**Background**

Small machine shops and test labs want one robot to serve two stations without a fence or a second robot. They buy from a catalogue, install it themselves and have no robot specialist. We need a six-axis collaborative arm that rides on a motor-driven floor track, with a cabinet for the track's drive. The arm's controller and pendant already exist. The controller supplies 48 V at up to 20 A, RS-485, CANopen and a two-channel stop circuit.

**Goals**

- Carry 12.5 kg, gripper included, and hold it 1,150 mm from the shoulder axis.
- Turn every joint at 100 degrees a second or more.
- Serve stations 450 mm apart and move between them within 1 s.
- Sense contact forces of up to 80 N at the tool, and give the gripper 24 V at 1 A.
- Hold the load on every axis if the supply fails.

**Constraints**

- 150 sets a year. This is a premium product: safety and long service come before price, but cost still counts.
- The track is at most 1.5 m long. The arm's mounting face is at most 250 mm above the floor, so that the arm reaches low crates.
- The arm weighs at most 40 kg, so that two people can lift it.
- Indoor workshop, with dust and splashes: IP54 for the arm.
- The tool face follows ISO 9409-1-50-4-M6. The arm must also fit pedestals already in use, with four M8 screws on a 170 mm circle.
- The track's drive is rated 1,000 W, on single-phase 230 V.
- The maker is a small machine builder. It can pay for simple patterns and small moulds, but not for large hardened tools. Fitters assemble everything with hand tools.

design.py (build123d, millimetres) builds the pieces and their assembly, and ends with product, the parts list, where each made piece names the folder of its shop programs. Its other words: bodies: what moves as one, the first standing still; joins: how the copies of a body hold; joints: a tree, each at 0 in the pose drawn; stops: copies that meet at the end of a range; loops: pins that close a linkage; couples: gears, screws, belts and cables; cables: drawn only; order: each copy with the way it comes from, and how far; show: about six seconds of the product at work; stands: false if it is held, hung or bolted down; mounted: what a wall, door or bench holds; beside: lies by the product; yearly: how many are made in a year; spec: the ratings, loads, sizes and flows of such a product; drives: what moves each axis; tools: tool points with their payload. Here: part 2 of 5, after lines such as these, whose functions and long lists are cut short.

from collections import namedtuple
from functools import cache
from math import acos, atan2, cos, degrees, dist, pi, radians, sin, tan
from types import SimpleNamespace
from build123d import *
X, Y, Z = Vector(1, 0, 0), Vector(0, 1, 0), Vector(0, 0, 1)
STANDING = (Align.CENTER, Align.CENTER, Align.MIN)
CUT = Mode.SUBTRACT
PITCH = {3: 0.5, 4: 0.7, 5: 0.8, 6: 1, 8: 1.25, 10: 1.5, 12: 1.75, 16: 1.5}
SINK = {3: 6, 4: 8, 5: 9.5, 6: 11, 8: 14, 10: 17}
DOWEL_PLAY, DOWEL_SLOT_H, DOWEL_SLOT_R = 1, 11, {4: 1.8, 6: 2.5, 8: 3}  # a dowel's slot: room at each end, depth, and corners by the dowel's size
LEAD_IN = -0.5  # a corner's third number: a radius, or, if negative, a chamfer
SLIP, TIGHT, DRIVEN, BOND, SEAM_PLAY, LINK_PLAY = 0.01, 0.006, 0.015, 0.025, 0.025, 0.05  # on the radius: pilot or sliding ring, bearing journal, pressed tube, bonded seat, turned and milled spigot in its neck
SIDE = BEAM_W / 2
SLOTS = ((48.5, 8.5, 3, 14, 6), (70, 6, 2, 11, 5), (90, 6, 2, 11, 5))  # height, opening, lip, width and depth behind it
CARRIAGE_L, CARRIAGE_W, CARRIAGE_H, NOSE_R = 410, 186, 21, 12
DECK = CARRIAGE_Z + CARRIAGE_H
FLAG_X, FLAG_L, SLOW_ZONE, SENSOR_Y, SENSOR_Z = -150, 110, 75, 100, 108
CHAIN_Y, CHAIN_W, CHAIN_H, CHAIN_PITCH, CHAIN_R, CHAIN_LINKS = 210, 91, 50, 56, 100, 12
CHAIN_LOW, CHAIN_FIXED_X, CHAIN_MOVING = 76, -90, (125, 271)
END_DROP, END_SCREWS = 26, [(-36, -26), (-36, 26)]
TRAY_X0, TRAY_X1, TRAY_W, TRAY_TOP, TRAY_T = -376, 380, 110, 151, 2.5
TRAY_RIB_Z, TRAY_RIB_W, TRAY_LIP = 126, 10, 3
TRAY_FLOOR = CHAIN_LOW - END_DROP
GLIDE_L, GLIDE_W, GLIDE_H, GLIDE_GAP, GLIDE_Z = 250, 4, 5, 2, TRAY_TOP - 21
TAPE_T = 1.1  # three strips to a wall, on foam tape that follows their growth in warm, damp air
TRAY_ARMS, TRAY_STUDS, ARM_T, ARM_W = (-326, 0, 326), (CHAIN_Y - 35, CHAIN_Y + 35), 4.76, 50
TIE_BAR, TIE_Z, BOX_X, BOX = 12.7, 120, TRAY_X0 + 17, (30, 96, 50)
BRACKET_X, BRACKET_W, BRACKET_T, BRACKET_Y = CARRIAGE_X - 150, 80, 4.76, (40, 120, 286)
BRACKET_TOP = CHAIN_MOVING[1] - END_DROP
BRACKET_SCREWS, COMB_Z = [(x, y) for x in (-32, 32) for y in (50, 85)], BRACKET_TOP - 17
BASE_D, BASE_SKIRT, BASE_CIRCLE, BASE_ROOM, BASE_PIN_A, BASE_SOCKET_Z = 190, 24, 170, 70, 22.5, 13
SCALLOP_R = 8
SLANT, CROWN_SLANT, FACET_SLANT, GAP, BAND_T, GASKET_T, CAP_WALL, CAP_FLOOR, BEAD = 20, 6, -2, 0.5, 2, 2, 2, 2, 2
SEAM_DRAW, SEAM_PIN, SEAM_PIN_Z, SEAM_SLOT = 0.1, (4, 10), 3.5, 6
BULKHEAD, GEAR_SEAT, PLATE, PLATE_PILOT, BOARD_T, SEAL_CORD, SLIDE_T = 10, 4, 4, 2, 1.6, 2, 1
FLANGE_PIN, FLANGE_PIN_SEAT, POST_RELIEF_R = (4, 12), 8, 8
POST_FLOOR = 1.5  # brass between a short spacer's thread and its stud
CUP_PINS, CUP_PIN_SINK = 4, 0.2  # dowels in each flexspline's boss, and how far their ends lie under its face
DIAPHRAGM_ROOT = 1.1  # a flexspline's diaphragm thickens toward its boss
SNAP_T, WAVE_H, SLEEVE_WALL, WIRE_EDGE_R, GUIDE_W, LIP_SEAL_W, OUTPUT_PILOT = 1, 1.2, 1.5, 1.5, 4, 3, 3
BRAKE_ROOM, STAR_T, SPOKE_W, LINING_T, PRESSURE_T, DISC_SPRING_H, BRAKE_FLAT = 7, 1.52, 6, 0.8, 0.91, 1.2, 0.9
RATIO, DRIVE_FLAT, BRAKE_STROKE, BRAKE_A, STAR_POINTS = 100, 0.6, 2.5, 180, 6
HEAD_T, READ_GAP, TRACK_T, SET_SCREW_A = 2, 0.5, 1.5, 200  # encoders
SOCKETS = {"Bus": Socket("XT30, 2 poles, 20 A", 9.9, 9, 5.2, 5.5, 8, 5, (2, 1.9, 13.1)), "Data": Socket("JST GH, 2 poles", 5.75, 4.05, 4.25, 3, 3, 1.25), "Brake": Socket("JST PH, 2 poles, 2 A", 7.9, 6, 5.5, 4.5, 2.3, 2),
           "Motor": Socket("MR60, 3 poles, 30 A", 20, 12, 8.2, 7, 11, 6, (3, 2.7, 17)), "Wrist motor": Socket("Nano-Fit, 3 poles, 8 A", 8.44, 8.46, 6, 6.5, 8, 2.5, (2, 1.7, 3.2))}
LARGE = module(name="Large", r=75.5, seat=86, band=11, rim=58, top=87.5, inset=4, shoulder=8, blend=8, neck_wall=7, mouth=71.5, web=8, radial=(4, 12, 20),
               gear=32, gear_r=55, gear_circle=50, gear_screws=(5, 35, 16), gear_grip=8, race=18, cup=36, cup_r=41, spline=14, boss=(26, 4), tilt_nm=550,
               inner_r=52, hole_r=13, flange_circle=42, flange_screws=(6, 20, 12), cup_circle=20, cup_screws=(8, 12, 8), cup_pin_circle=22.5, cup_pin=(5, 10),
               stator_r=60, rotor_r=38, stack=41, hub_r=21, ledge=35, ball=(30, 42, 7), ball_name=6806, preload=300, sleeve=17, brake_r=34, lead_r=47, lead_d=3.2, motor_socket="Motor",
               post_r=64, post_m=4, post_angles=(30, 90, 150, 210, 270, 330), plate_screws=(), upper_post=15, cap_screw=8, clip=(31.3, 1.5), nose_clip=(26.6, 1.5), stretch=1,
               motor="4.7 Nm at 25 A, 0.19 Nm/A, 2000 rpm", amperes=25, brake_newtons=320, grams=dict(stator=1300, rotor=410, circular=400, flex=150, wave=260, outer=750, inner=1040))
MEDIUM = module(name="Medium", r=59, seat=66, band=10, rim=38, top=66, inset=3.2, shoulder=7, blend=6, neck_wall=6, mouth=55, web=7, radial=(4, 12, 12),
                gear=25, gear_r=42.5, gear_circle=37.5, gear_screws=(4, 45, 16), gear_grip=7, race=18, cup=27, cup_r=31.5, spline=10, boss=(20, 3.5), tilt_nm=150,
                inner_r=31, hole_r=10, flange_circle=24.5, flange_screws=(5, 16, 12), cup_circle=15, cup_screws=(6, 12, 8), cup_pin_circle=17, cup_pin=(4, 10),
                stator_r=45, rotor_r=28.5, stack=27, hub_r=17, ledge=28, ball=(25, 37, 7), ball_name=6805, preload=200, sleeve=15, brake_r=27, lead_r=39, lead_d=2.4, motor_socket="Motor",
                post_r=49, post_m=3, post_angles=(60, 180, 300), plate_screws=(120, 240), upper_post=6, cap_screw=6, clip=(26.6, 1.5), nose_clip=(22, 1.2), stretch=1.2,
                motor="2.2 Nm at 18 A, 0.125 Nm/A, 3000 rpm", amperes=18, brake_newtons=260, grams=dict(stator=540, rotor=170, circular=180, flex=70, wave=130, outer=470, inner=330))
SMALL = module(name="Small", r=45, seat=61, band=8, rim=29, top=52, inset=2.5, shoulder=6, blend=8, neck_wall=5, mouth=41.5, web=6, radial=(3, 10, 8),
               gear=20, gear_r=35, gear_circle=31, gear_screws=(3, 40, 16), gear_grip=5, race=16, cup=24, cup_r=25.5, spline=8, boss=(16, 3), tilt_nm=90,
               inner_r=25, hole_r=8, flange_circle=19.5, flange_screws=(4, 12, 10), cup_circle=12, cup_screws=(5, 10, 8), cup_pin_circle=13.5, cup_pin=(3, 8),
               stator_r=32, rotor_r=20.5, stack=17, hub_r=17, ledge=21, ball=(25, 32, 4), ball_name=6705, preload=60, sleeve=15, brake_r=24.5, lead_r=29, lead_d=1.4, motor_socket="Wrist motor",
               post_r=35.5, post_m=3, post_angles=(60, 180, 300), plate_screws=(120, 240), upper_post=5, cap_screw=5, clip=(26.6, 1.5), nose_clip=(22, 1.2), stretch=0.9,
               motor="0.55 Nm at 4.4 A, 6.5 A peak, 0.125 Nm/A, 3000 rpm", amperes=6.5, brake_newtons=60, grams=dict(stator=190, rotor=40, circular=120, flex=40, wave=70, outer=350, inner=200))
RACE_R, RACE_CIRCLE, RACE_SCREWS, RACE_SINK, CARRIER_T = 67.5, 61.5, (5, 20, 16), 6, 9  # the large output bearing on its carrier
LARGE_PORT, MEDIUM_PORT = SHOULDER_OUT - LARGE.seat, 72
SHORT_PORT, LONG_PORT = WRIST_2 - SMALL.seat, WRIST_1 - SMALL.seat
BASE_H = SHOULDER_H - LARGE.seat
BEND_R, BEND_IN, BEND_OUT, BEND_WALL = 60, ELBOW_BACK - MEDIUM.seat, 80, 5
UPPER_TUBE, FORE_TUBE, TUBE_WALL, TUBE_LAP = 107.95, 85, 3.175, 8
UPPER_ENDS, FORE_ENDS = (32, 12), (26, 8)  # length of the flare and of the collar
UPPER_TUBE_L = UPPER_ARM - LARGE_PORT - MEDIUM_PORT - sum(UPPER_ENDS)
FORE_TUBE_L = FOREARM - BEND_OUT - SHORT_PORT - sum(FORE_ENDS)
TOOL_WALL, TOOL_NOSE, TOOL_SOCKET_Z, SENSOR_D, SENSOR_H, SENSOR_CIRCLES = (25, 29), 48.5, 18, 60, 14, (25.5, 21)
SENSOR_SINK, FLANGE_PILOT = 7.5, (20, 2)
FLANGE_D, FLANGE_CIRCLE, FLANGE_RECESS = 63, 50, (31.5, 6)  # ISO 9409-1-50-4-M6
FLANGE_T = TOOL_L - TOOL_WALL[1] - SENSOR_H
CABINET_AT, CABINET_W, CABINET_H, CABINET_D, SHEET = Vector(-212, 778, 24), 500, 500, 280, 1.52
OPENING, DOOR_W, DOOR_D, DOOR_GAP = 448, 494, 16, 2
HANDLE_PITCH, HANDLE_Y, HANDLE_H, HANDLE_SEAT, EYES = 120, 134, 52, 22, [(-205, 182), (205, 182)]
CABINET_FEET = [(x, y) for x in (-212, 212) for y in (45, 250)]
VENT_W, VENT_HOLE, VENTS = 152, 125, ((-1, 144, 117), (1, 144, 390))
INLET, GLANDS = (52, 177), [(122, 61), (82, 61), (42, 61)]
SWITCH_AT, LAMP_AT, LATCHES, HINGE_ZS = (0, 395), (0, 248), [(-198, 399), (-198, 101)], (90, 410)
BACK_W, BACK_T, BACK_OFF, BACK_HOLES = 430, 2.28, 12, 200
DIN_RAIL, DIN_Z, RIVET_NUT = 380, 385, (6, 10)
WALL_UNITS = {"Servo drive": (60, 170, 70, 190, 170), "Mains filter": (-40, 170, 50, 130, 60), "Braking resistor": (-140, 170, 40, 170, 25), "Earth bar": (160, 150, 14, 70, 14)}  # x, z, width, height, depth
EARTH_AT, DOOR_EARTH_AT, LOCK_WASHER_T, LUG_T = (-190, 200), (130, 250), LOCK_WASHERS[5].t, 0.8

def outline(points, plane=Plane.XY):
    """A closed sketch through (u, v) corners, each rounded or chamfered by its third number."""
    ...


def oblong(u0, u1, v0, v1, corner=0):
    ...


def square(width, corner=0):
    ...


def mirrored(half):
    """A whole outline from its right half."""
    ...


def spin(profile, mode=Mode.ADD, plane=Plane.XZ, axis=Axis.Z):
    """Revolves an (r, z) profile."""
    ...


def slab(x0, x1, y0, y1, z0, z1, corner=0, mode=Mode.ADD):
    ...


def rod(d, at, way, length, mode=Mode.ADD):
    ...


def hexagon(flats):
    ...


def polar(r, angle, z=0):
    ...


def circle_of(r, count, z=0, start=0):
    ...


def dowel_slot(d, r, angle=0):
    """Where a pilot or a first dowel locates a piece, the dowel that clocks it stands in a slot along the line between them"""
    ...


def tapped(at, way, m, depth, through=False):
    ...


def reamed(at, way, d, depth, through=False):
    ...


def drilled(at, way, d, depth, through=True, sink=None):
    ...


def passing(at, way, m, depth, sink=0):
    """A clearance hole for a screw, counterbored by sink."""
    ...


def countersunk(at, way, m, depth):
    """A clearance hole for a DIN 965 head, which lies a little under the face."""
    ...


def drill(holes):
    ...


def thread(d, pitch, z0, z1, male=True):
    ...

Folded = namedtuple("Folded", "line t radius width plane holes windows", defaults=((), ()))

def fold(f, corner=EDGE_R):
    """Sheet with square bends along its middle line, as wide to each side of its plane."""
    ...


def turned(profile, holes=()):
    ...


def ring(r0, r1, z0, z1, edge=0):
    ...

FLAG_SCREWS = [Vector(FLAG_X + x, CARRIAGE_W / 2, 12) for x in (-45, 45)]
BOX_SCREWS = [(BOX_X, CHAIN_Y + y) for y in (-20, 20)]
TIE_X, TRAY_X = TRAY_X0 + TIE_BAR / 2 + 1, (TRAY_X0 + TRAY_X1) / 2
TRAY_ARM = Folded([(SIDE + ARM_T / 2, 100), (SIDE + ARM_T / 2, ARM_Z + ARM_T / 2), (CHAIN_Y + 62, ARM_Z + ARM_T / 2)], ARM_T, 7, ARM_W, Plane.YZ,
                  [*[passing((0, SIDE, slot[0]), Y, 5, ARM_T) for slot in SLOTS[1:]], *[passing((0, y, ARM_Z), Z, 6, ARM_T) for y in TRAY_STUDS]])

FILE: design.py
_foot, _top = DECK + BRACKET_T / 2, BRACKET_TOP - BRACKET_T / 2
CHAIN_BRACKET = Folded([(BRACKET_Y[0], _foot), (BRACKET_Y[1], _foot), (BRACKET_Y[1], _top), (BRACKET_Y[2], _top)], BRACKET_T, 5, BRACKET_W, Plane.YZ,
                       [*[passing((x, y, DECK), Z, 5, BRACKET_T) for x, y in BRACKET_SCREWS],
                        *[tapped((CHAIN_MOVING[0] - BRACKET_X + x, CHAIN_Y + y, BRACKET_TOP), -Z, 5, BRACKET_T, True) for x, y in END_SCREWS],
                        *[tapped((x, BRACKET_Y[1] - BRACKET_T / 2, COMB_Z), Y, 4, BRACKET_T, True) for x in (-32, 32)]])
GUSSET_FACE = [(0, 0, -6), (-60, 0), (-60, 5), (-5, 52), (0, 52)]
SMALL_T = 1.9
SENSOR_BRACKET = Folded([(SIDE + SMALL_T / 2, 82), (SIDE + SMALL_T / 2, SENSOR_Z - SMALL_T / 2), (SENSOR_Y + 13, SENSOR_Z - SMALL_T / 2)], SMALL_T, 2, 48, Plane.YZ,
                        [*[passing((x, SIDE, SLOTS[2][0]), Y, 5, SMALL_T) for x in (-16, 16)], drilled((0, SENSOR_Y, SENSOR_Z), -Z, 12.3, SMALL_T)])
FLAG = Folded([((CARRIAGE_W + SMALL_T) / 2, 19), ((CARRIAGE_W + SMALL_T) / 2, -3), (SENSOR_Y + 10, -3)], SMALL_T, 2, FLAG_L, Plane.YZ.offset(FLAG_X), [passing(p, Y, 4, SMALL_T) for p in FLAG_SCREWS])


def tray_section():
    """A channel with a lipped rib along the outside of each wall."""
    inside, wall, rib, z = TRAY_W / 2, TRAY_W / 2 + TRAY_T, TRAY_W / 2 + TRAY_T + TRAY_RIB_W, TRAY_RIB_Z + TRAY_T
    half = [(wall, TRAY_FLOOR - TRAY_T, 2), (wall, TRAY_RIB_Z), (rib, TRAY_RIB_Z, 1), (rib, z + TRAY_LIP), (rib - TRAY_T, z + TRAY_LIP), (rib - TRAY_T, z), (wall, z), (wall, TRAY_TOP, 1), (inside, TRAY_TOP, 1), (inside, TRAY_FLOOR, 2)]
    return [(CHAIN_Y + y, *rest) for y, *rest in mirrored(half)]


def tray_holes():
    sole = TRAY_FLOOR - TRAY_T
    return [*[drilled((x, y, sole), Z, 5, TRAY_T) for x in TRAY_ARMS for y in TRAY_STUDS],
            *[passing((x, y, sole), Z, 5, TRAY_T) for x, y in [*BOX_SCREWS, *[(CHAIN_FIXED_X + x, CHAIN_Y + y) for x, y in END_SCREWS]]],
            *[passing((TIE_X + 2, CHAIN_Y + side * (TRAY_W / 2 + TRAY_T), TIE_Z), Y * -side, 5, TRAY_T) for side in (-1, 1)]]


def make_chain_tray():
    with BuildPart() as tray:
        extrude(outline(tray_section(), Plane.YZ.offset(TRAY_X0)), TRAY_X1 - TRAY_X0)
        drill(tray_holes())
    return tray.part


def make_tray_arm():
    return fold(TRAY_ARM)


def make_chain_bracket():
    return fold(CHAIN_BRACKET)


def make_gusset():
    with BuildPart() as gusset:
        extrude(outline(GUSSET_FACE), BRACKET_T)
    return gusset.part


def make_sensor_bracket():
    return fold(SENSOR_BRACKET)


def make_flag():
    return fold(FLAG)


def tie_bar_holes():
    return [*[drilled((-TIE_BAR / 2, y, 0), X, 6, TIE_BAR) for y in range(-36, 37, 18)], *[tapped((0, side * TRAY_W / 2, 0), Y * -side, 5, 10) for side in (-1, 1)]]


def make_tie_bar():
    with BuildPart() as bar:
        Box(TIE_BAR, TRAY_W, TIE_BAR)
        drill(tie_bar_holes())
    return bar.part


def make_tie_comb():
    with BuildPart() as comb:
        slab(-39, 39, -6, 6, 0, 4, 1)
        drill([passing((x, 0, 0), Z, 4, 4) for x in range(-32, 33, 16)])
    return comb.part


def make_glide_strip():
    with BuildPart() as strip:
        Box(GLIDE_L, GLIDE_W, GLIDE_H)
    return strip.part


def make_foam_tape():
    with BuildPart() as tape:
        Box(GLIDE_L, TAPE_T, GLIDE_H)
    return tape.part


def box_holes():
    return [tapped((0, y - CHAIN_Y, 0), Z, 5, 10) for _, y in BOX_SCREWS]


def make_connection_box():
    """The arm's own controller and the air supply plug into its outer sockets."""
    with BuildPart() as box:
        slab(-BOX[0] / 2, BOX[0] / 2, -BOX[1] / 2, BOX[1] / 2, 0, BOX[2], 3)
        for y, d in ((-30, 14), (0, 24), (30, 14)):
            rod(d, (-BOX[0] / 2, y, 28), -X, 8)
        drill(box_holes())
    return box.part


def make_proximity_switch():
    return turned([(0, -24), (4, -24), (4, -16), (6, -16), (6, 30.5, LEAD_IN), (0, 30.5)])


# ---------------------------------------------------------------- arm: the screwed seam that all its links share
def seam_angles(s):
    return [(k + 0.5) * 360 / s.radial[2] for k in range(s.radial[2])]


def neck_holes(s, face):
    """Countersunk holes round a neck whose mouth is the plane face; the band hides them"""
    spots = [(face.from_local_coords(polar(s.neck, a, -s.screw_depth)), face.from_local_coords(polar(0, a, -s.screw_depth))) for a in seam_angles(s)]
    return [countersunk(at, (middle - at).normalized(), s.radial[0], s.neck_wall + 1) for at, middle in spots]


def neck_profile(s, z):
    """A neck's (r, z) from the band's shoulder over its mouth at z to the floor of its bore."""
    return [(s.neck, z - s.band), (s.neck, z), (s.bore, z, LEAD_IN), (s.bore, z - s.spigot - GAP)]


def neck_slot(s):
    """It takes the spigot's dowel, so that the seam goes together one way only"""
    half = SEAM_PIN[0] / 2 + SLIP
    return oblong(s.bore - 3, s.neck + 3, -half, half, 1.8)


def cut_slot(s, face):
    extrude(outline(neck_slot(s), face), -SEAM_SLOT, mode=CUT)


def cut_neck(s, face):
    plane, axis = Plane(face.origin, x_dir=face.x_dir, z_dir=-face.y_dir), Axis(face.origin, face.z_dir)
    spin([(s.neck, -s.band), (s.r + s.blend, -s.band), (s.r + s.blend, 1), (s.neck, 1)], CUT, plane, axis)
    spin([(0, -s.spigot - GAP), (s.bore, -s.spigot - GAP), (s.bore, LEAD_IN), (s.bore - LEAD_IN, 0), (0, 0)], CUT, plane, axis)
    cut_slot(s, face)


def spigot_profile(s, z, play=SEAM_PLAY, stock=0):
    """The spigot under a shoulder at z, from its inside round to the shoulder."""
    outside = s.bore - play + stock
    return [(s.bore - s.neck_wall, z - s.spigot, LEAD_IN), (outside, z - s.spigot, -0.8 - stock), (outside, z - stock)]


def spigot_holes(s, z):
    """The threads lie a little nearer the shoulder than the neck's countersinks do, so the screws' cones draw the shoulder tight on the mouth."""
    return [*[tapped(polar(s.bore, a, z - s.screw_depth + SEAM_DRAW), polar(-1, a), s.radial[0], s.neck_wall + 0.5, True) for a in seam_angles(s)],
            reamed((s.bore, 0, z - SEAM_PIN_Z), -X, SEAM_PIN[0], s.neck_wall + 0.5, True)]


def band(s):
    """It is stretched over its neck: the bore is drawn as made."""
    return turned(ring(s.neck - s.stretch, s.r, -s.band, 0))


# ---------------------------------------------------------------- arm: joint modules
def rim_plane(s, lift=0):
    return Plane.XY.offset(s.rim).rotated((0, -SLANT, 0)).offset(lift)


def port_plane(port):
    return Plane((port, 0, 0), x_dir=Y, z_dir=X)


def tee(s):
    """Barrel and port, blended into each other, before they are cut to length."""
    with BuildPart() as skin:
        Cylinder(s.r, 4 * s.r, rotation=(0, 0, 180))
        with Locations(Plane.YZ):
            Cylinder(s.r - 0.5, 2 * s.r, align=STANDING, rotation=(0, 0, 90))
        fillet([e for e in skin.edges() if e.geom_type not in (GeomType.CIRCLE, GeomType.LINE)], s.blend)
    return skin.part


def port_room(s, length, ledge):
    """The hollow of the port, which opens into the barrel above and below the motor's seat."""
    with BuildPart() as room:
        rod(2 * s.bore - 3, (0, 0, 0), X, length)
        rod(2 * s.room - 1, (0, 0, s.gear_z - GEAR_SEAT), Z, ledge - s.gear_z + GEAR_SEAT, CUT)
    return room.part


def snap_groove(s):
    """Root radius, and both flanks, of the groove under the front bearing."""
    z = s.floor - s.ball_w - SNAP_T
    return s.ball[1] / 2 + 0.7, z, z + SNAP_T + 0.1


def barrel_room(s):
    """From the output: seal bore, gear room and pilot, bearing seat with its groove, stator seat and its ledge."""
    end, (root, z0, z1) = GAP - s.seat, snap_groove(s)
    return [(0, end), (s.mouth + 0.6, end), (s.mouth, end + 0.6), (s.mouth, s.face + 1), (s.room, s.face + 1), (s.room, s.gear_z - GEAR_SEAT, 2.5),
            (s.gear_r, s.gear_z - GEAR_SEAT, LEAD_IN), (s.gear_r, s.gear_z), (s.ball_seat, s.gear_z, LEAD_IN), (s.ball_seat, z0), (root, z0), (root, z1), (s.ball_seat, z1), (s.ball_seat, s.floor, LEAD_IN),
            (s.stator_r, s.floor), (s.stator_r, s.ledge, LEAD_IN), (s.room, s.ledge), (s.room, s.top + 10), (0, s.top + 10)]


def ledge_angles(s):
    """Posts and screws that hold the mounting plate down; opposite the port the slanted rim lies under the ledge, and a post stands on the plate alone."""
    return [a for a in (*s.post_angles, *s.plate_screws) if a != 180]


def post_reliefs(s):
    """Toward the port the rim stands high over the ledge; there the wall is cast clear of the tools that cut the posts' threads"""
    return [polar(s.post_r, a, s.ledge + 2) for a in ledge_angles(s) if min(a, 360 - a) < 45]


def housing_holes(s, port):
    m, _, count = s.gear_screws
    through = s.gear_circle + m < s.stator_r
    return [*[tapped(p, Z, m, BULKHEAD if through else s.gear_grip + 0.8, through) for p in circle_of(s.gear_circle, count, s.gear_z)],
            *[tapped(polar(s.post_r, a, s.ledge), -Z, s.post_m, 2 * s.post_m + 1.5) for a in ledge_angles(s)], *neck_holes(s, port_plane(port))]


def housing(s, port):
    with BuildPart() as casting:
        add(tee(s))
        split(bisect_by=rim_plane(s), keep=Keep.BOTTOM)
        split(bisect_by=Plane.XY.offset(GAP - s.seat), keep=Keep.TOP)
        split(bisect_by=port_plane(port), keep=Keep.BOTTOM)
        spin(barrel_room(s), CUT, Plane.XZ.rotated((0, 0, 180)))
        add(port_room(s, port, s.ledge), mode=CUT)
        for spot in post_reliefs(s):
            rod(2 * POST_RELIEF_R, spot, Z, s.top, CUT)
        cut_neck(s, port_plane(port))
        drill(housing_holes(s, port))
    return casting.part


def cap_foot(s):
    return rim_plane(s, 0.65 * GASKET_T)


def cap_body(s, wall=0):
    """A skirt from the slanted rim to a flatter crown, which is set in, most of all away from the port; its shoulder is round, and a facet falls toward the port."""
    crown = Plane((0.6 * s.inset, 0, s.top - wall)).rotated((0, -CROWN_SLANT, 0))
    with BuildPart() as body:
        for plane, r, slant in ((cap_foot(s), s.r - wall, SLANT), (crown, s.r - s.inset - wall, CROWN_SLANT)):
            with BuildSketch(plane):
                Ellipse(r / cos(radians(slant)), r)
        loft(ruled=True)
        fillet(body.faces().filter_by(GeomType.PLANE).sort_by(Axis.Z)[-1].edges(), s.shoulder - wall)
        split(bisect_by=Plane(crown.from_local_coords(X * s.r / 3)).rotated((0, -FACET_SLANT, 0)), keep=Keep.BOTTOM)
    return body.part


def cap_bosses(s):
    """From the posts up into the middle of the cap's wall."""
    with BuildPart() as bosses:
        rod(2 * s.r, (0, 0, 0), Z, s.top)
        split(bisect_by=cap_foot(s), keep=Keep.BOTTOM)
        add(cap_body(s, CAP_WALL / 2))
        with Locations(*[polar(s.post_r, a, s.cap_seat) for a in s.post_angles]):
            Cone(SINK[s.post_m] / 2 + 1.2, SINK[s.post_m] / 2 + 1.6, 30, align=STANDING, mode=Mode.INTERSECT)
    return bosses.part


def cap(s):
    with BuildPart() as lid:
        with BuildSketch(cap_foot(s)):  # the bead round its foot
            Ellipse(s.r / cos(radians(SLANT)) + 0.6, s.r + 0.6)
        extrude(amount=BEAD, dir=Z)
        add(cap_body(s))
        add(cap_body(s, CAP_WALL), mode=CUT)
        add(cap_bosses(s))
        with Locations(*[polar(s.post_r, a, s.cap_seat + CAP_FLOOR) for a in s.post_angles]):
            Cone(SINK[s.post_m] / 2, SINK[s.post_m] / 2 + 0.4, 30, align=STANDING, mode=CUT)
        drill([passing(polar(s.post_r, a, s.cap_seat), Z, s.post_m, CAP_FLOOR) for a in s.post_angles])
    return lid.part


def gasket_axes(s):
    """Half axes of the gasket's outside and inside: it lies on the slanted rim."""
    return [(r / cos(radians(SLANT)), r) for r in (s.r - 0.2, s.r - 4)]


def gasket(s):
    outer, inner = gasket_axes(s)
    with BuildPart() as seal:
        with BuildSketch():
            Ellipse(*outer)
            Ellipse(*inner, mode=CUT)
        extrude(amount=GASKET_T)
    return seal.part


def seal_groove(s):
    """Root radius, and both flanks."""
    middle = -s.seat + s.web / 2 + 0.4
    return s.mouth - SLIDE_T - 0.875 * SEAL_CORD, middle - 1.325, middle + 1.325


def pilot_r(s):
    """Where the output flange centres in the output ring."""
    return s.hole_r + 2.5


def flange_profile(s):
    root, z0, z1 = seal_groove(s)
    rim, back, mouth, grip = s.mouth - 0.3, s.web - s.seat, s.sleeve / 2 - SLEEVE_WALL, sleeve_r(s) - DRIVEN
    return [(mouth, -s.seat, WIRE_EDGE_R), (s.bore - s.neck_wall, -s.seat), *spigot_profile(s, -s.seat), (rim, -s.seat, -0.3), (rim, z0), (root, z0), (root, z1), (rim, z1), (rim, back, LEAD_IN),
            (s.inner_r - 1, back), (s.inner_r - 1, s.face), (pilot_r(s) - SLIP, s.face), (pilot_r(s) - SLIP, s.face + OUTPUT_PILOT, -0.4), (grip, s.face + OUTPUT_PILOT, -0.3), (grip, 2 - s.seat), (mouth, 2 - s.seat)]


def flange_pin_angle(s):
    return 180 / s.flange_screws[2]


def flange_pin(s, z):
    return polar(s.flange_circle, flange_pin_angle(s), z)


def flange_slot(s):
    return dowel_slot(FLANGE_PIN[0], s.flange_circle, flange_pin_angle(s))


def flange_holes(s):
    m, _, count = s.flange_screws
    return [*[passing(p, Z, m, s.web + 1) for p in circle_of(s.flange_circle, count, -s.seat)], *spigot_holes(s, -s.seat)]


def output_flange(s):
    with BuildPart() as flange:
        spin(flange_profile(s))
        extrude(outline(flange_slot(s), Plane.XY.offset(-s.seat)), s.web + 1, mode=CUT)
        drill(flange_holes(s))
    return flange.part


def sleeve_r(s):
    """Ground to slide in its guide bearing."""
    return s.sleeve / 2 - 0.005


def sleeve_length(s):
    return s.board + 0.7 - (2 - s.seat)


def sleeve_profile(s, stock=0):
    inside, outside, length = s.sleeve / 2 - SLEEVE_WALL, sleeve_r(s) + stock, sleeve_length(s)
    return [(inside, 0, -0.2), (outside, 0, -0.4 - stock), (outside, length, -0.6 - stock), (inside, length, -0.2)]


def wire_sleeve(s):
    """Pressed into the output flange and guided in the motor shaft's far end, it shields the wires, carries the shaft seal's lip and brings the output's angle to the board."""
    return turned(sleeve_profile(s))


def brake_stack(s):
    """Where the upper lining, the pressure ring, the disc spring and the circlip begin."""
    ring_z = s.star + STAR_T + LINING_T
    return s.star + STAR_T, ring_z, ring_z + PRESSURE_T, ring_z + PRESSURE_T + DISC_SPRING_H - 0.1


def clip_groove(s):
    """Root radius, and both flanks: DIN 471."""
    z = brake_stack(s)[3]
    return s.clip[0] / 2, z - 0.1, z + s.clip[1]


def nose_groove(s):
    """Likewise, in front of the wave generator."""
    return s.nose_clip[0] / 2, s.cam - s.nose_clip[1], s.cam + 0.1


def shaft_profile(s):
    """From the gear: wave generator seat, journal, rotor seat and collar, brake seat, journal, encoder seat; inside that end, the seat of guide bearing and shaft seal."""
    journal, hollow, guide, seat, (waist, w0, w1) = s.journal, s.sleeve / 2 + 1, s.guide[1] / 2 - TIGHT, s.journal - 1 + SLIP, nose_groove(s)
    (root, z0, z1), rear, seal = clip_groove(s), s.ledge + s.ball_w, s.shaft_end - GUIDE_W - LIP_SEAL_W
    return [(hollow, s.nose, LEAD_IN), (seat, s.nose, LEAD_IN), (seat, w0), (waist, w0), (waist, w1), (seat, w1), (seat, s.gear_z - 1),
            (journal + TIGHT, s.gear_z - 1, -0.3), (journal + TIGHT, s.floor), (journal + 1.5, s.floor),
            (journal + 1.5, s.floor + 1.5), (s.hub_r - BOND, s.floor + 1.5, LEAD_IN), (s.hub_r - BOND, s.collar - 2.5), (s.hub_r + 2, s.collar - 2.5), (s.hub_r + 2, s.collar), (journal + 1.5, s.collar),
            (journal + 1.5, z0), (root, z0), (root, z1), (journal + 1.5, z1), (journal + 1.5, s.ledge), (journal + TIGHT, s.ledge), (journal + TIGHT, rear), (journal - SLIP, rear + 0.5),
            (journal - SLIP, s.shaft_end, -0.3), (guide, s.shaft_end, -0.3), (guide, seal), (hollow, seal)]


def brake_flat(s):
    """How far from the axis the flat lies that turns the pressure ring, and where it begins."""
    return s.journal + 1.5 - BRAKE_FLAT, brake_stack(s)[1] - 0.5


def motor_shaft(s):
    flat, start = brake_flat(s)
    with BuildPart() as shaft:
        spin(shaft_profile(s))
        slab(s.flat, s.hub_r, -s.hub_r, s.hub_r, s.nose, s.gear_z - 1, mode=CUT)  # the flat that drives the wave generator
        slab(flat, s.hub_r, -s.hub_r, s.hub_r, start, s.shaft_end, mode=CUT)
    return shaft.part


def plate_profile(s):
    """The rear bearing slides in it, under the wave spring that its lip holds."""
    outer, z, lip = s.ball[1] / 2, s.ledge, s.ledge + s.ball_w + WAVE_H
    return [(s.hub_r + 3, z - PLATE_PILOT, LEAD_IN), (s.stator_r - SLIP, z - PLATE_PILOT, LEAD_IN), (s.stator_r - SLIP, z), (s.room - 1, z, -0.3), (s.room - 1, z + PLATE, -0.3),
            (outer + 2.5, z + PLATE), (outer + 2.5, lip + 1.3, LEAD_IN), (outer - 1.5, lip + 1.3), (outer - 1.5, lip), (s.ball_seat, lip), (s.ball_seat, z, LEAD_IN), (s.hub_r + 3, z)]


def lead_bend(s):
    return 3 * s.lead_d + 0.5


def lead_spots(s):
    """Where the motor's three leads leave its stator, under the place where they turn up to their plug."""
    x = -SOCKETS[s.motor_socket].out - lead_bend(s)
    return [Vector(x, k * (s.lead_d + 0.2) - (s.lead_r ** 2 - x ** 2) ** 0.5, s.floor + s.stack) for k in (-1, 0, 1)]


def plate_notch(s):
    """Open to the rim, so the leads are laid in with their plug on; its edges are broken."""
    last, half = lead_spots(s)[-1], round(s.lead_d + 2.7) / 2
    return oblong(last.X - half, last.X + half, -s.room - half, last.Y + half, half - 0.1)


def plate_holes(s):
    top = s.ledge + PLATE
    return [*[passing(polar(s.post_r, a, top), -Z, s.post_m, PLATE) for a in ledge_angles(s)],
            *[tapped(polar(s.post_r, a, top), -Z, s.post_m, PLATE, True) for a in s.post_angles if a not in ledge_angles(s)], tapped(polar(s.brake_r, BRAKE_A, top), -Z, 6, PLATE + PLATE_PILOT, True)]


def mounting_plate(s):
    with BuildPart() as plate:
        spin(plate_profile(s))
        extrude(outline(plate_notch(s), Plane.XY.offset(s.ledge + PLATE)), -PLATE - PLATE_PILOT, mode=CUT)
        drill(plate_holes(s))
    return plate.part


def star_outline(s):
    """Six spokes, whose flanks meet the brake pin squarely; as drawn the pin stands between two."""
    half, root, tip = SPOKE_W / 2, s.brake_r - 3, ((s.brake_r + 1) ** 2 - SPOKE_W ** 2 / 4) ** 0.5
    spoke = [(root, -half, 1), (tip, -half, 0), (tip, half, 0), (root, half, 1)]
    return [(*tuple(Vector(u, v).rotate(Axis.Z, BRAKE_A + (k + 0.5) * 360 / STAR_POINTS))[:2], r) for k in range(STAR_POINTS) for u, v, r in spoke]


def star_bore(s):
    return s.ball[0] + 3.3


def brake_star(s):
    with BuildPart() as star:
        extrude(outline(star_outline(s)), STAR_T)
        rod(star_bore(s), (0, 0, 0), Z, STAR_T, CUT)
    return star.part


def lining(s):
    return turned(ring(star_bore(s) / 2, s.hub_r + 2, 0, LINING_T))


def ring_flat(s):
    return brake_flat(s)[0] + 0.1


def pressure_ring(s):
    """It turns with the shaft, and spreads the disc spring's force over the upper lining."""
    with BuildPart() as washer:
        rod(2 * s.hub_r + 4, (0, 0, 0), Z, PRESSURE_T)
        with BuildSketch():
            Circle(star_bore(s) / 2)
            with Locations((ring_flat(s), 0)):
                Rectangle(s.hub_r, 2 * s.hub_r, align=(Align.MIN, Align.CENTER), mode=CUT)
        extrude(amount=PRESSURE_T, mode=CUT)
    return washer.part


def board_radius(s):
    return s.room - 0.5


def board_hole(s):
    """The hub of the output's encoder ring turns in it."""
    return s.sleeve + 7


def post_hole(s):
    return {3: 3.2, 4: 4.3}[s.post_m]


def bridge_row(s):
    return -board_hole(s) / 2 - 9.5


SLEEVE_A, PORT_A = 125, 145  # the ways in which the bus leaves the sleeve and the notch by the port
Seat = namedtuple("Seat", "kind mouth facing side")


def board_sockets(s):
    """Each socket's kind, its mouth, the angle that this faces, and its side of the board. With the cap off a finger reaches all of them: five lie on top, the brake's at the open edge."""
    notch, motor = Vector(s.room - 7, 0), SOCKETS[s.motor_socket]
    return {"sleeve": Seat("Bus", polar(s.sleeve / 2 + 14.5, SLEEVE_A), SLEEVE_A + 180, 1), "sleeve data": Seat("Data", polar(s.sleeve / 2 + 12.5, SLEEVE_A + 37), SLEEVE_A + 217, 1),
            "port": Seat("Bus", notch + polar(21, PORT_A), PORT_A + 180, 1), "port data": Seat("Data", notch + polar(17, PORT_A) + polar(11, PORT_A - 90), PORT_A + 170, 1),
            "motor": Seat(s.motor_socket, Vector(0, bridge_row(s) - 7.5 - motor.width / 2), 180, 1), "brake": Seat("Brake", Vector(-s.brake_r - 4, -15), 180, -1)}


def socket_place(s, seat):
    """The mouth's frame, in the module: X out of it, Z away from the board."""
    return Plane(seat.mouth + Z * (s.board + BOARD_T * (seat.side > 0)), x_dir=polar(1, seat.facing), z_dir=Z * seat.side).location


def board_notches(s):
    """For the bus on its way down to the port, and for the motor's leads."""
    x, y = lead_spots(s)[0].X, board_sockets(s)["motor"].mouth.Y + SOCKETS[s.motor_socket].pitch
    return [oblong(s.room - 15, s.room + 5, -5.5, 11, 1.5), oblong(x - s.lead_d, x + lead_bend(s) - 2, -s.room - 5, y + s.lead_d, 1.5)]


def socket_holes(seat):
    k = SOCKETS[seat.kind]
    (count, size, behind), across = k.holes, polar(max(k.pitch, 5), seat.facing + 90)
    return [drilled(seat.mouth - polar(behind, seat.facing) + across * (n - (count - 1) / 2), Z, size, BOARD_T) for n in range(count)]


def drive_board(s):
    with BuildPart() as board:
        with BuildSketch():
            Circle(board_radius(s))
            Circle(board_hole(s) / 2, mode=CUT)
            with Locations(*[polar(s.post_r, a) for a in s.post_angles]):
                Circle(post_hole(s) / 2, mode=CUT)
        extrude(amount=BOARD_T)
        for notch in board_notches(s):
            extrude(outline(notch), BOARD_T, mode=CUT)
        drill([hole for seat in board_sockets(s).values() for hole in socket_holes(seat)])
    return board.part


def read_heads(s):
    """Radius and angle of the heads under the board: two face each other on the output's ring, which cancels its run-out; the third reads the motor's."""
    return (s.sleeve / 2 + 5.8, 0), (s.sleeve / 2 + 5.8, 180), (s.sleeve / 2 + 9.5, 45)


def plug_nose(kind):
    """Its section, with one corner cut off as a key."""
    k = SOCKETS[kind]
    y, z0, z1 = k.width / 2 - 0.7, 0.7, k.height - 0.7
    return outline([(-y, z0), (y, z0), (y, z1, -1), (-y, z1)], Plane.YZ)


def board_socket(kind):
    """Its pins, and the latch of the smaller kinds, are left undrawn"""
    k = SOCKETS[kind]
    with BuildPart() as socket:
        slab(-k.length, 0, -k.width / 2, k.width / 2, 0, k.height)
        extrude(plug_nose(kind), -k.nose, mode=CUT)
    return socket.part


def board_plug(kind):
    k = SOCKETS[kind]
    with BuildPart() as plug:
        extrude(outline(oblong(-k.width / 2, k.width / 2, 0.2, k.height, -0.6), Plane.YZ), k.out)
        extrude(plug_nose(kind), -k.nose)
    return plug.part


def stator(s):
    return turned(ring(s.rotor_r + 0.5, s.stator_r - BOND, s.floor, s.floor + s.stack, LEAD_IN))


def rotor(s):
    return turned(ring(s.hub_r, s.rotor_r, s.floor + 2, s.collar - 2.5, LEAD_IN))


def gear_passages(s, z, depth, sink=0):
    return [passing(p, Z, s.gear_screws[0], depth, sink) for p in circle_of(s.gear_circle, s.gear_screws[2], z)]


def gear_heads(s):
    """Where the heads of the gear's screws bear."""
    return s.gear_z + s.gear_grip - s.gear_screws[1]


def circular_spline(s):
    """Both its faces are laid in liquid gasket."""
    return turned(ring(s.cup_r + 0.2, s.gear_r - SLIP, s.gear_z - s.spline, s.gear_z, LEAD_IN), gear_passages(s, s.gear_z - s.spline, s.spline))


def cup_pin_spots(s, z):
    """Midway between the flexspline's screws, whose heads keep the dowels in."""
    return circle_of(s.cup_pin_circle, CUP_PINS, z, 180 / s.cup_screws[2])


def cup_pin_seat(s):
    """How deep those dowels stand in the output ring."""
    return s.cup_pin[1] + CUP_PIN_SINK - s.boss[1]


def flexspline(s):
    """Screws and dowels together hold its boss when the brake slips; the gear's maker reams the dowels' holes through boss and output ring as one."""
    (boss, height), z = s.boss, s.face + s.race
    profile = [(s.hole_r, z), (boss, z), (boss, z + height - DIAPHRAGM_ROOT), (s.cup_r, z + height - 0.8), (s.cup_r, s.gear_z - 0.5), (s.cup_r - 0.8, s.gear_z - 0.5), (s.cup_r - 0.8, z + height), (s.hole_r, z + height)]
    return turned(profile, [*[passing(p, Z, s.cup_screws[0], height) for p in circle_of(s.cup_circle, s.cup_screws[2], z)], *[reamed(p, Z, s.cup_pin[0], height, True) for p in cup_pin_spots(s, z)]])


def wave_generator(s):
    """A light press fit, which a puller undoes, centres it; the flat drives it, and a circlip takes its thrust."""
    z0, z1 = s.cam, s.gear_z - 1
    with BuildPart() as cam:
        spin(ring(s.journal - 1, s.cup_r - 1, z0, z1, LEAD_IN))
        slab(s.flat + SLIP, s.flat + 3, -6, 6, z0, z1 - 0.5)
    return cam.part


def output_race(s):
    """The crossed-roller bearing's outer ring, whose skirt reaches the circular spline and centres on it."""
    z, end = s.face + s.race, s.gear_z - s.spline
    profile = [(s.inner_r + 0.05, s.face), (s.gear_r + 2, s.face, LEAD_IN), (s.gear_r + 2, end + 2.5), (s.gear_r, end + 2.5, LEAD_IN), (s.gear_r, end), (s.cup_r + 2, end), (s.cup_r + 2, z), (s.inner_r + 0.05, z)]
    return turned(profile, gear_passages(s, s.face, end - s.face, gear_heads(s) - s.face))

def make_large_output_race():
    """It bears the whole arm's tilt, and is wider than the gear: a carrier takes the place of the skirt."""
    s, (m, _, count) = LARGE, RACE_SCREWS
    return turned(ring(s.inner_r + 0.05, RACE_R, s.face, s.face + s.race, LEAD_IN), [passing(p, Z, m, s.race, RACE_SINK) for p in circle_of(RACE_CIRCLE, count, s.face)])


def carrier_profile(s):
    """One lip centres the output bearing, the other centres on the circular spline."""
    z, end, rim = s.face + s.race, s.gear_z - s.spline, s.room - 0.5
    return [(s.cup_r + 2, z + 1, LEAD_IN), (s.inner_r + 3.5, z + 1), (s.inner_r + 3.5, z), (RACE_R + SLIP, z), (RACE_R + SLIP, z - 3, LEAD_IN), (rim, z - 3, -0.3), (rim, z + CARRIER_T, LEAD_IN),
            (s.gear_r + 2, z + CARRIER_T, 1), (s.gear_r + 2, end + 2.5, -0.3), (s.gear_r, end + 2.5, LEAD_IN), (s.gear_r, end), (s.cup_r + 2, end, LEAD_IN)]


def carrier_holes(s):
    z, (m, _, count) = s.face + s.race, RACE_SCREWS
    return [*gear_passages(s, z + 1, s.gear_z - s.spline - z - 1, gear_heads(s) - z - 1), *[tapped(p, Z, m, CARRIER_T, True) for p in circle_of(RACE_CIRCLE, count, z)]]


def make_bearing_carrier():
    return turned(carrier_profile(LARGE), carrier_holes(LARGE))


def output_ring_holes(s):
    (m, length, count), (cup_m, cup_length, cup_count) = s.flange_screws, s.cup_screws
    return [*[tapped(p, Z, m, length - s.web + 1) for p in circle_of(s.flange_circle, count, s.face)], drilled(flange_pin(s, s.face), Z, FLANGE_PIN[0], FLANGE_PIN_SEAT, False),
            *[tapped(p, -Z, cup_m, cup_length - s.boss[1] + 2) for p in circle_of(s.cup_circle, cup_count, s.face + s.race)],
            *[reamed(p, -Z, s.cup_pin[0], cup_pin_seat(s)) for p in cup_pin_spots(s, s.face + s.race)]]


def output_ring(s):
    """The inner ring: the output flange centres in its recess, the flexspline's boss in its rim."""
    top, boss, recess = s.face + s.race, s.boss[0] + SLIP, s.face + OUTPUT_PILOT + 0.5
    rim = [(boss + 3, top), (boss + 3, top + 1.5), (boss, top + 1.5, -0.3), (boss, top)]
    return turned([(pilot_r(s), s.face, LEAD_IN), (s.inner_r, s.face, LEAD_IN), (s.inner_r, top, LEAD_IN), *rim, (s.hole_r, top), (s.hole_r, recess), (pilot_r(s), recess)], output_ring_holes(s))


def disc_spring(s):
    """It presses the star between its linings against the shaft's collar; drawn flat, a tenth into the pressure ring"""
    _, _, z0, z1 = brake_stack(s)
    return turned(ring(s.journal + 1.7, s.hub_r + 1.5, z0 - 0.1, z1))


def circlip(root, z, t):
    with BuildPart() as clip:
        spin(ring(root, root + 3.5, z, z + t))
        slab(0, root + 4, -1.5, 1.5, z, z + t, mode=CUT)
    return clip.part


def brake_circlip(s):
    return circlip(s.clip[0] / 2, brake_stack(s)[3], s.clip[1])


def nose_circlip(s):
    return circlip(s.nose_clip[0] / 2, 0, s.nose_clip[1])


def snap_ring(s):
    root, z, _ = snap_groove(s)
    with BuildPart() as clip:
        spin(ring(root - 2.2, root, z, z + SNAP_T))
        slab(0, root + 1, -4, 4, z, z + SNAP_T, mode=CUT)
    return clip.part


def wave_spring(s):
    """It preloads both shaft bearings and takes up the stack's error; drawn as the room that it fills, a tenth into the rear bearing's outer ring"""
    z = s.ledge + s.ball_w
    return turned(ring(s.ball[1] / 2 - 1.6, s.ball[1] / 2 - 0.2, z - 0.1, z + WAVE_H))


def shaft_seal(s):
    """Its lip looks toward the gear."""
    r, case = s.sleeve / 2, s.guide[1] / 2
    return turned([(case - 1, 0), (case, 0, -0.3), (case, LIP_SEAL_W), (case - 1, LIP_SEAL_W), (case - 1, 2.6), (r + 0.5, 2.6), (r - 0.1, 0.8), (r + 0.7, 0.4), (r + 1.2, 1.8), (case - 1, 1.8)])


def motor_hub_hole(s):
    return tapped(polar(s.sleeve / 2 + 11, SET_SCREW_A, s.shaft_end - 2.3), polar(-1, SET_SCREW_A), 3, s.sleeve / 2 + 11.5 - s.journal, True)


def motor_encoder_ring(s):
    """Its hub stands on the rear bearing's inner ring, and a set screw holds it."""
    inner, outer, foot, body = s.sleeve / 2 + 8.1, s.sleeve / 2 + 11, s.ledge + s.ball_w, s.shaft_end - 4.5
    return turned([(s.journal, foot, -0.3), (s.journal + 1.3, foot), (s.journal + 1.3, body), (outer, body), (outer, s.tracks), (inner, s.tracks), (inner, s.shaft_end), (s.journal, s.shaft_end)], [motor_hub_hole(s)])


def output_hub_hole(s):
    return tapped(polar(s.sleeve / 2 + 3, SET_SCREW_A, s.tracks + 1.6), polar(-1, SET_SCREW_A), 3, 3.5, True)


def output_encoder_ring(s):
    """Its hub stands on the sleeve's end, where its round mouth guards the wires, and a set screw holds it."""
    r, end = s.sleeve / 2, 2 - s.seat + sleeve_length(s)
    return turned([(r, s.tracks - TRACK_T, -0.3), (r + 7.5, s.tracks - TRACK_T), (r + 7.5, s.tracks), (r + 3, s.tracks), (r + 3, end + 0.8, -0.2), (r - SLEEVE_WALL, end + 0.8, 0.7), (r - SLEEVE_WALL, end), (r, end)],
                  [output_hub_hole(s)])


def make_read_head():
    with BuildPart() as head:
        slab(-2, 2, -2.5, 2.5, -HEAD_T, 0)
    return head.part


def make_brake_solenoid():
    return turned([(1.53, -PLATE - PLATE_PILOT), (3, -PLATE - PLATE_PILOT), (3, 0), (5.5, 0), (5.5, 10.5, LEAD_IN), (0, 10.5), (0, 9), (3.1, 9), (3.1, 3 - BRAKE_STROKE), (1.53, 3 - BRAKE_STROKE)])


def make_brake_pin():
    """Drawn pulled in; without current its spring drops it between the star's spokes."""
    tip = STAR_T + 0.8 - BRAKE_ROOM - PLATE
    return turned([(0, tip), (1.5, tip, -0.3), (1.5, 3), (3, 3), (3, 9), (0, 9)])


def post_depth(m, height):
    return min(height - POST_FLOOR, 2 * m + 1)


def post_threads(m, height, longer=0):
    return [thread(m, PITCH[m], 0, -2 * m - longer), thread(m, PITCH[m], height, height - post_depth(m, height), False)]


def post(m, height, longer=0):
    with BuildPart() as spacer:
        extrude(outline(hexagon(5.5 if m == 3 else 7)), height)
        rod(m, (0, 0, 0), -Z, 2 * m + longer)
        rod(m, (0, 0, height), -Z, post_depth(m, height), CUT)
    return spacer.part


def ball_ring(bore, outside, width, outer):
    """Balls and seals are drawn with the outer ring, and reach into the inner ring's raceway."""
    r, middle = bore / 2 + {4: 1.6, 7: 1.9, 18: 5.6}[width] + 0.05 * outer, width / 2
    raceway = [(r, width, -0.3), (r, middle + width / 5), (r - width / 9, middle + width / 10), (r - width / 9, middle - width / 10), (r, middle - width / 5), (r, 0, -0.3)]
    far = (outside if outer else bore) / 2
    return turned([(far, 0, -0.3), (far, width, -0.3), *raceway])


def seal_ring(s):
    with BuildPart() as seal:
        Torus(seal_groove(s)[0] + SEAL_CORD / 2, SEAL_CORD / 2)
    return seal.part


def slide_ring(s):
    """The O-ring under it stands still, and presses it into the housing's turned bore."""
    return turned(ring(s.mouth - SLIDE_T, s.mouth, -1.25, 1.25, -0.2))


# ---------------------------------------------------------------- arm: foot, tubes, elbow and tool end
BASE_PROFILE = [(BASE_ROOM, 0, -1), (BASE_D / 2, 0, -1), (BASE_D / 2, BASE_SKIRT, 10), (LARGE.r, BASE_H - LARGE.band - 3, 10), (LARGE.r, BASE_H - LARGE.band), *neck_profile(LARGE, BASE_H),
                (LARGE.bore - 1.5, BASE_H - LARGE.spigot - GAP), (LARGE.bore - 1.5, 72), (BASE_ROOM, 55)]
BASE_SLOT = dowel_slot(8, BASE_CIRCLE / 2, BASE_PIN_A + 180)


def scallop(angle):
    """The flared pocket over a foot bolt."""
    back, reach = BASE_CIRCLE / 2 - SCALLOP_R / sin(radians(40)), 40
    corners = [Vector(back, 0), Vector(back + reach, -reach * tan(radians(40))), Vector(back + reach, reach * tan(radians(40)))]
    return [(*tuple(p.rotate(Axis.Z, angle))[:2], SCALLOP_R * (k == 0)) for k, p in enumerate(corners)]


def base_holes():
    return [*[drilled(p, -Z, 8.5, BASE_SKIRT, True, (SINK[8], 9)) for p in circle_of(BASE_CIRCLE / 2, 4, BASE_SKIRT, 45)], reamed(polar(BASE_CIRCLE / 2, BASE_PIN_A), Z, 8, 10),
            drilled((-BASE_D / 2, 0, 11), X, 13, 14, False), tapped((0, BASE_D / 2, BASE_SOCKET_Z), -Y, 16, BASE_D / 2 - BASE_ROOM + 1, True)._replace(sink=(23, 2)), *neck_holes(LARGE, Plane.XY.offset(BASE_H))]


def make_arm_foot():
    with BuildPart() as foot:
        spin(BASE_PROFILE)
        for angle in range(45, 360, 90):
            extrude(outline(scallop(angle), Plane.XY.offset(BASE_SKIRT)), BASE_H, mode=CUT)
        cut_slot(LARGE, Plane.XY.offset(BASE_H))
        extrude(outline(BASE_SLOT), DOWEL_SLOT_H, mode=CUT)
        drill(base_holes())
    return foot.part


def make_base_socket():
    """The base joint's wires are its tails"""
    with BuildPart() as socket:
        extrude(outline(hexagon(19)), 4)
        spin([(5.5, -10), (8, -10), (8, 0), (8.5, 0), (8.5, 18, LEAD_IN), (0, 18), (0, -4), (5.5, -4)])
    return socket.part


BASE_PLUG_Z, BASE_PLUG_L = 36, 38  # its angled tail


def make_base_plug():
    with BuildPart() as plug:
        spin([(8.5, 6, LEAD_IN), (11, 6, LEAD_IN), (11, 24, LEAD_IN), (9.5, 24), (9.5, BASE_PLUG_Z + 9.5, 4), (0, BASE_PLUG_Z + 9.5), (0, 18), (8.5, 18)])
        rod(17, (0, 0, BASE_PLUG_Z), -X, BASE_PLUG_L)
    return plug.part


def tube_end_profile(s, tube, length, stock=0):
    """A spigot under z = 0, a flare to the tube, and a lap inside the tube. Spigot, shoulder and holes are cut after welding, both ends of a link in one clamping."""
    lap, wide = tube / 2 - TUBE_WALL - 0.1, s.bore - s.neck_wall
    inside = [(lap - 3, length + TUBE_LAP, LEAD_IN), (lap - 3, length - 10), (wide, 2)] if wide > lap - 3 else [(wide, length + TUBE_LAP, LEAD_IN)]
    blend = min(8, length / 3)
    return [*spigot_profile(s, 0, LINK_PLAY, stock), (s.r - 0.5, -stock), (s.r - 0.5, 2.5, 3), (tube / 2, length - blend, 1.5 * blend), (tube / 2, length), (lap, length), (lap, length + TUBE_LAP, -1), *inside]


TUBE_ENDS = {"Upper arm flare": (LARGE, UPPER_TUBE, UPPER_ENDS[0]), "Upper arm collar": (MEDIUM, UPPER_TUBE, UPPER_ENDS[1]),
             "Forearm flare": (MEDIUM, FORE_TUBE, FORE_ENDS[0]), "Forearm collar": (SMALL, FORE_TUBE, FORE_ENDS[1])}


def tube_end(name):
    return turned(tube_end_profile(*TUBE_ENDS[name]), spigot_holes(TUBE_ENDS[name][0], 0))


def make_upper_arm_tube():
    return turned(ring(UPPER_TUBE / 2 - TUBE_WALL, UPPER_TUBE / 2, 0, UPPER_TUBE_L))


def make_forearm_tube():
    return turned(ring(FORE_TUBE / 2 - TUBE_WALL, FORE_TUBE / 2, 0, FORE_TUBE_L))


BEND_FACES = (Plane.XY.offset(BEND_IN), Plane((BEND_OUT, 0, 0), x_dir=Z, z_dir=X))


def bend_body(r, leg_r, extra=0):
    """A quarter bend from +Z to +X, with a straight leg at each end."""
    with BuildPart() as body:
        with BuildSketch(Plane.XY.offset(BEND_R)):
            Circle(r)
        revolve(axis=Axis((BEND_R, 0, BEND_R), -Y), revolution_arc=90)
        rod(2 * leg_r, (0, 0, BEND_R), Z, BEND_IN - BEND_R + extra)
        with Locations(Plane((BEND_R, 0, 0), x_dir=Z, z_dir=X)):
            Cylinder(leg_r, BEND_OUT - BEND_R + extra, align=STANDING)
        if leg_r < r:
            fillet([e for e in body.edges().filter_by(GeomType.CIRCLE) if e.is_closed and abs(e.radius - r) < 1e-3], 2)
    return body.part


def bend_holes():
    return [h for face in BEND_FACES for h in neck_holes(MEDIUM, face)]


def make_elbow_bend():
    with BuildPart() as bend:
        add(bend_body(MEDIUM.r - 0.5, MEDIUM.r - 0.5))
        add(bend_body(MEDIUM.r - 0.5 - BEND_WALL, MEDIUM.bore - 1.5), mode=CUT)
        for face in BEND_FACES:
            cut_neck(MEDIUM, face)
        drill(bend_holes())
    return bend.part


# The tool housing's mouth is z = 0, and it reaches toward -Z
TOOL_PROFILE = [(SMALL.r, -SMALL.band), *neck_profile(SMALL, 0), (SMALL.bore - 1.5, -SMALL.spigot - GAP), (SMALL.bore - 1.5, -TOOL_WALL[0]), (8, -TOOL_WALL[0]), (8, -TOOL_WALL[1]),
                (FLANGE_D / 2 + 0.5, -TOOL_WALL[1]), (FLANGE_D / 2 + 0.5, -TOOL_NOSE, LEAD_IN), (SMALL.r, -TOOL_NOSE, 4)]


def tool_holes():
    return [*[passing(p, -Z, 4, TOOL_WALL[1] - TOOL_WALL[0]) for p in circle_of(SENSOR_CIRCLES[0], 8, -TOOL_WALL[0])],
            tapped((SMALL.r, 0, -TOOL_SOCKET_Z), -X, 8, 9.5, True)._replace(sink=(15, 2.5)), *neck_holes(SMALL, Plane.XY)]


def make_tool_housing():
    with BuildPart() as shell:
        spin(TOOL_PROFILE)
        cut_slot(SMALL, Plane.XY)
        drill(tool_holes())
    return shell.part


def sensor_holes():
    return [*[tapped(p, -Z, 4, 8) for p in circle_of(SENSOR_CIRCLES[0], 8)], *[passing(p, -Z, 4, SENSOR_H, SENSOR_SINK) for p in circle_of(SENSOR_CIRCLES[1], 8, start=22.5)]]


def make_force_sensor():
    recess = [(0, FLANGE_PILOT[1] + 0.5 - SENSOR_H), (FLANGE_PILOT[0] / 2, FLANGE_PILOT[1] + 0.5 - SENSOR_H), (FLANGE_PILOT[0] / 2, -SENSOR_H, -0.3)]
    return turned([*recess, (SENSOR_D / 2, -SENSOR_H, LEAD_IN), (SENSOR_D / 2, 0, LEAD_IN), (8 - SLIP, 0), (8 - SLIP, 4, LEAD_IN), (0, 4)], sensor_holes())


TOOL_FLANGE_PROFILE = [(0, -FLANGE_PILOT[1]), (FLANGE_PILOT[0] / 2 - SLIP, -FLANGE_PILOT[1], -0.3), (FLANGE_PILOT[0] / 2 - SLIP, 0), (FLANGE_D / 2, 0, LEAD_IN), (FLANGE_D / 2, FLANGE_T, -1),
                       (FLANGE_RECESS[0] / 2, FLANGE_T, LEAD_IN), (FLANGE_RECESS[0] / 2, FLANGE_T - FLANGE_RECESS[1]), (0, FLANGE_T - FLANGE_RECESS[1])]


def tool_flange_holes():
    return [*[tapped(p, -Z, 6, FLANGE_T, True) for p in circle_of(FLANGE_CIRCLE / 2, 4, FLANGE_T, 45)], reamed((FLANGE_CIRCLE / 2, 0, FLANGE_T), -Z, 6, 6.5),
            *[tapped(p, Z, 4, 7) for p in circle_of(SENSOR_CIRCLES[1], 8, start=22.5)]]


def make_tool_flange():
    return turned(TOOL_FLANGE_PROFILE, tool_flange_holes())


def make_tool_socket():
    with BuildPart() as socket:
        extrude(outline(hexagon(10)), 2.5)
        spin([(0, -6), (4, -6), (4, 7, LEAD_IN), (2.8, 7), (2.8, 4), (0, 4)])
    return socket.part


def make_large_housing():
    return housing(LARGE, LARGE_PORT)


def make_medium_housing():
    return housing(MEDIUM, MEDIUM_PORT)


@cache
def make_wrist_1_housing():
    return housing(SMALL, SHORT_PORT)


def make_wrist_2_housing():
    return housing(SMALL, LONG_PORT)


def make_large_cap():
    return cap(LARGE)


def make_medium_cap():
    return cap(MEDIUM)


@cache
def make_small_cap():
    return cap(SMALL)


def make_large_gasket():
    return gasket(LARGE)


def make_medium_gasket():
    return gasket(MEDIUM)


def make_small_gasket():
    return gasket(SMALL)


def make_large_band():
    return band(LARGE)


def make_medium_band():
    return band(MEDIUM)


def make_small_band():
    return band(SMALL)


def make_large_drive_board():
    return drive_board(LARGE)


def make_medium_drive_board():
    return drive_board(MEDIUM)


def make_small_drive_board():
    return drive_board(SMALL)


def make_large_output_flange():
    return output_flange(LARGE)


def make_medium_output_flange():
    return output_flange(MEDIUM)


def make_small_output_flange():
    return output_flange(SMALL)


def make_large_mounting_plate():
    return mounting_plate(LARGE)


def make_medium_mounting_plate():
    return mounting_plate(MEDIUM)


def make_small_mounting_plate():
    return mounting_plate(SMALL)


def make_large_wire_sleeve():
    return wire_sleeve(LARGE)


def make_medium_wire_sleeve():
    return wire_sleeve(MEDIUM)


def make_small_wire_sleeve():
    return wire_sleeve(SMALL)


def make_large_motor_shaft():
    return motor_shaft(LARGE)


def make_medium_motor_shaft():
    return motor_shaft(MEDIUM)


def make_small_motor_shaft():
    return motor_shaft(SMALL)


def make_large_brake_star():
    return brake_star(LARGE)


def make_medium_brake_star():
    return brake_star(MEDIUM)


def make_small_brake_star():
    return brake_star(SMALL)


def make_large_pressure_ring():
    return pressure_ring(LARGE)


def make_pressure_ring():
    return pressure_ring(MEDIUM)


def make_upper_arm_flare():
    return tube_end("Upper arm flare")


def make_upper_arm_collar():
    return tube_end("Upper arm collar")


def make_forearm_flare():
    return tube_end("Forearm flare")


def make_forearm_collar():
    return tube_end("Forearm collar")


# ---------------------------------------------------------------- cabinet
_x, _y = (CABINET_W - SHEET) / 2, CABINET_D - SHEET / 2
BACK_SPOTS = [(x, CABINET_H / 2 + z) for x, z, _ in square(2 * BACK_HOLES)]
BACK_Y = CABINET_D - BACK_OFF
CABINET_WRAP = Folded([(-_x, 0), (-_x, _y), (_x, _y), (_x, 0)], SHEET, SHEET, CABINET_H, Plane.XY.offset(CABINET_H / 2),
                      [*[drilled((x, CABINET_D, z), -Y, 7.1, SHEET) for x, z in BACK_SPOTS], drilled((CABINET_W / 2, *INLET), -X, 32.5, SHEET), *[drilled((CABINET_W / 2, y, z), -X, 16.3, SHEET) for y, z in GLANDS]],
                      [(Vector(side * CABINET_W / 2, y, z), X * -side, VENT_HOLE) for side, y, z in VENTS])
CABINET_FRAME = Folded([(CABINET_D - SHEET, SHEET / 2), (SHEET / 2, SHEET / 2), (SHEET / 2, CABINET_H - SHEET / 2), (CABINET_D - SHEET, CABINET_H - SHEET / 2)], SHEET, SHEET, CABINET_W - 2 * SHEET, Plane.YZ,
                       [*[passing((x, y, 0), Z, 8, SHEET) for x, y in CABINET_FEET], drilled((*EARTH_AT, 0), Z, 5, SHEET), *[passing((x, y, CABINET_H), -Z, 12, SHEET) for x, y in EYES],
                        *[passing((x, HANDLE_Y, CABINET_H), -Z, 6, SHEET) for x in (-HANDLE_PITCH / 2, HANDLE_PITCH / 2)]],
                       [(Vector(0, 0, CABINET_H / 2), Y, OPENING)])
DOOR_FRONT = -DOOR_GAP - DOOR_D
DOOR_FLAT = DOOR_W - 4 * SHEET


def make_cabinet_wrap():
    """Sides and back."""
    return fold(CABINET_WRAP)


def make_cabinet_frame():
    """Floor, front and roof."""
    return fold(CABINET_FRAME)


def door_holes():
    return [drilled((x, z - CABINET_H / 2, 0), -Z, 22.4, SHEET) for x, z in (SWITCH_AT, LAMP_AT, *LATCHES)]


def make_door():
    """A pan: its outside is z = 0, its four flanges point to -Z. Its corners are welded shut along with the hinges, and drawn open"""
    edge = (DOOR_W - SHEET) / 2
    line = [(-edge, -DOOR_D), (-edge, -SHEET / 2), (edge, -SHEET / 2), (edge, -DOOR_D)]
    with BuildPart() as door:
        for plane in (Plane.XZ, Plane.YZ):
            add(fold(Folded(line, SHEET, SHEET, DOOR_FLAT - 1, plane), 0))
        drill(door_holes())
    return door.part


def make_door_gasket():
    """The door's rim squeezes it by a third."""
    with BuildPart() as seal:
        extrude(outline(square(DOOR_W, 2)), 1.5 * DOOR_GAP)
        extrude(outline(square(DOOR_W - 16, 2)), 1.5 * DOOR_GAP, mode=CUT)
    return seal.part


def make_weld_stud():
    return turned([(0, 0), (3.25, 0), (3.25, 0.8), (2.5, 0.8), (2.5, 12, -0.4), (0, 12)])


def make_earth_lug():
    with BuildPart() as lug:
        slab(0, 12, -2, 2, 0, LUG_T)
        rod(10, (0, 0, 0), Z, LUG_T)
        rod(5.3, (0, 0, 0), Z, LUG_T, CUT)
        rod(5, (8, 0, 2.6), X, 7)
    return lug.part


def unit_screws(name):
    x, z, _, height, _ = WALL_UNITS[name]
    return [(x, z + side * (height / 2 + 8)) for side in (-1, 1)]


DIN_SCREWS = [(x, DIN_Z) for x in (-182, -45, 182)]
BACK_MOUNTS = [*DIN_SCREWS, *[p for name in WALL_UNITS for p in unit_screws(name)]]


def back_plate_holes():
    return [*[passing((x, z, 0), Z, 5, BACK_T) for x, z in BACK_SPOTS], *[drilled((x, z, 0), Z, RIVET_NUT[0], BACK_T) for x, z in BACK_MOUNTS]]


BACK_FACE = oblong(-BACK_W / 2, BACK_W / 2, (CABINET_H - BACK_W) / 2, (CABINET_H + BACK_W) / 2, 5)


def make_back_plate():
    with BuildPart() as plate:
        extrude(outline(BACK_FACE), BACK_T)
        drill(back_plate_holes())
    return plate.part


def make_rivet_nut():
    """Its thin countersunk head and set collar are left undrawn"""
    return turned(ring(2, RIVET_NUT[0] / 2, -RIVET_NUT[1], 0))


STIFFENER_FACE = oblong(-220, 220, HANDLE_Y - 22, EYES[0][1] + 22, 5)
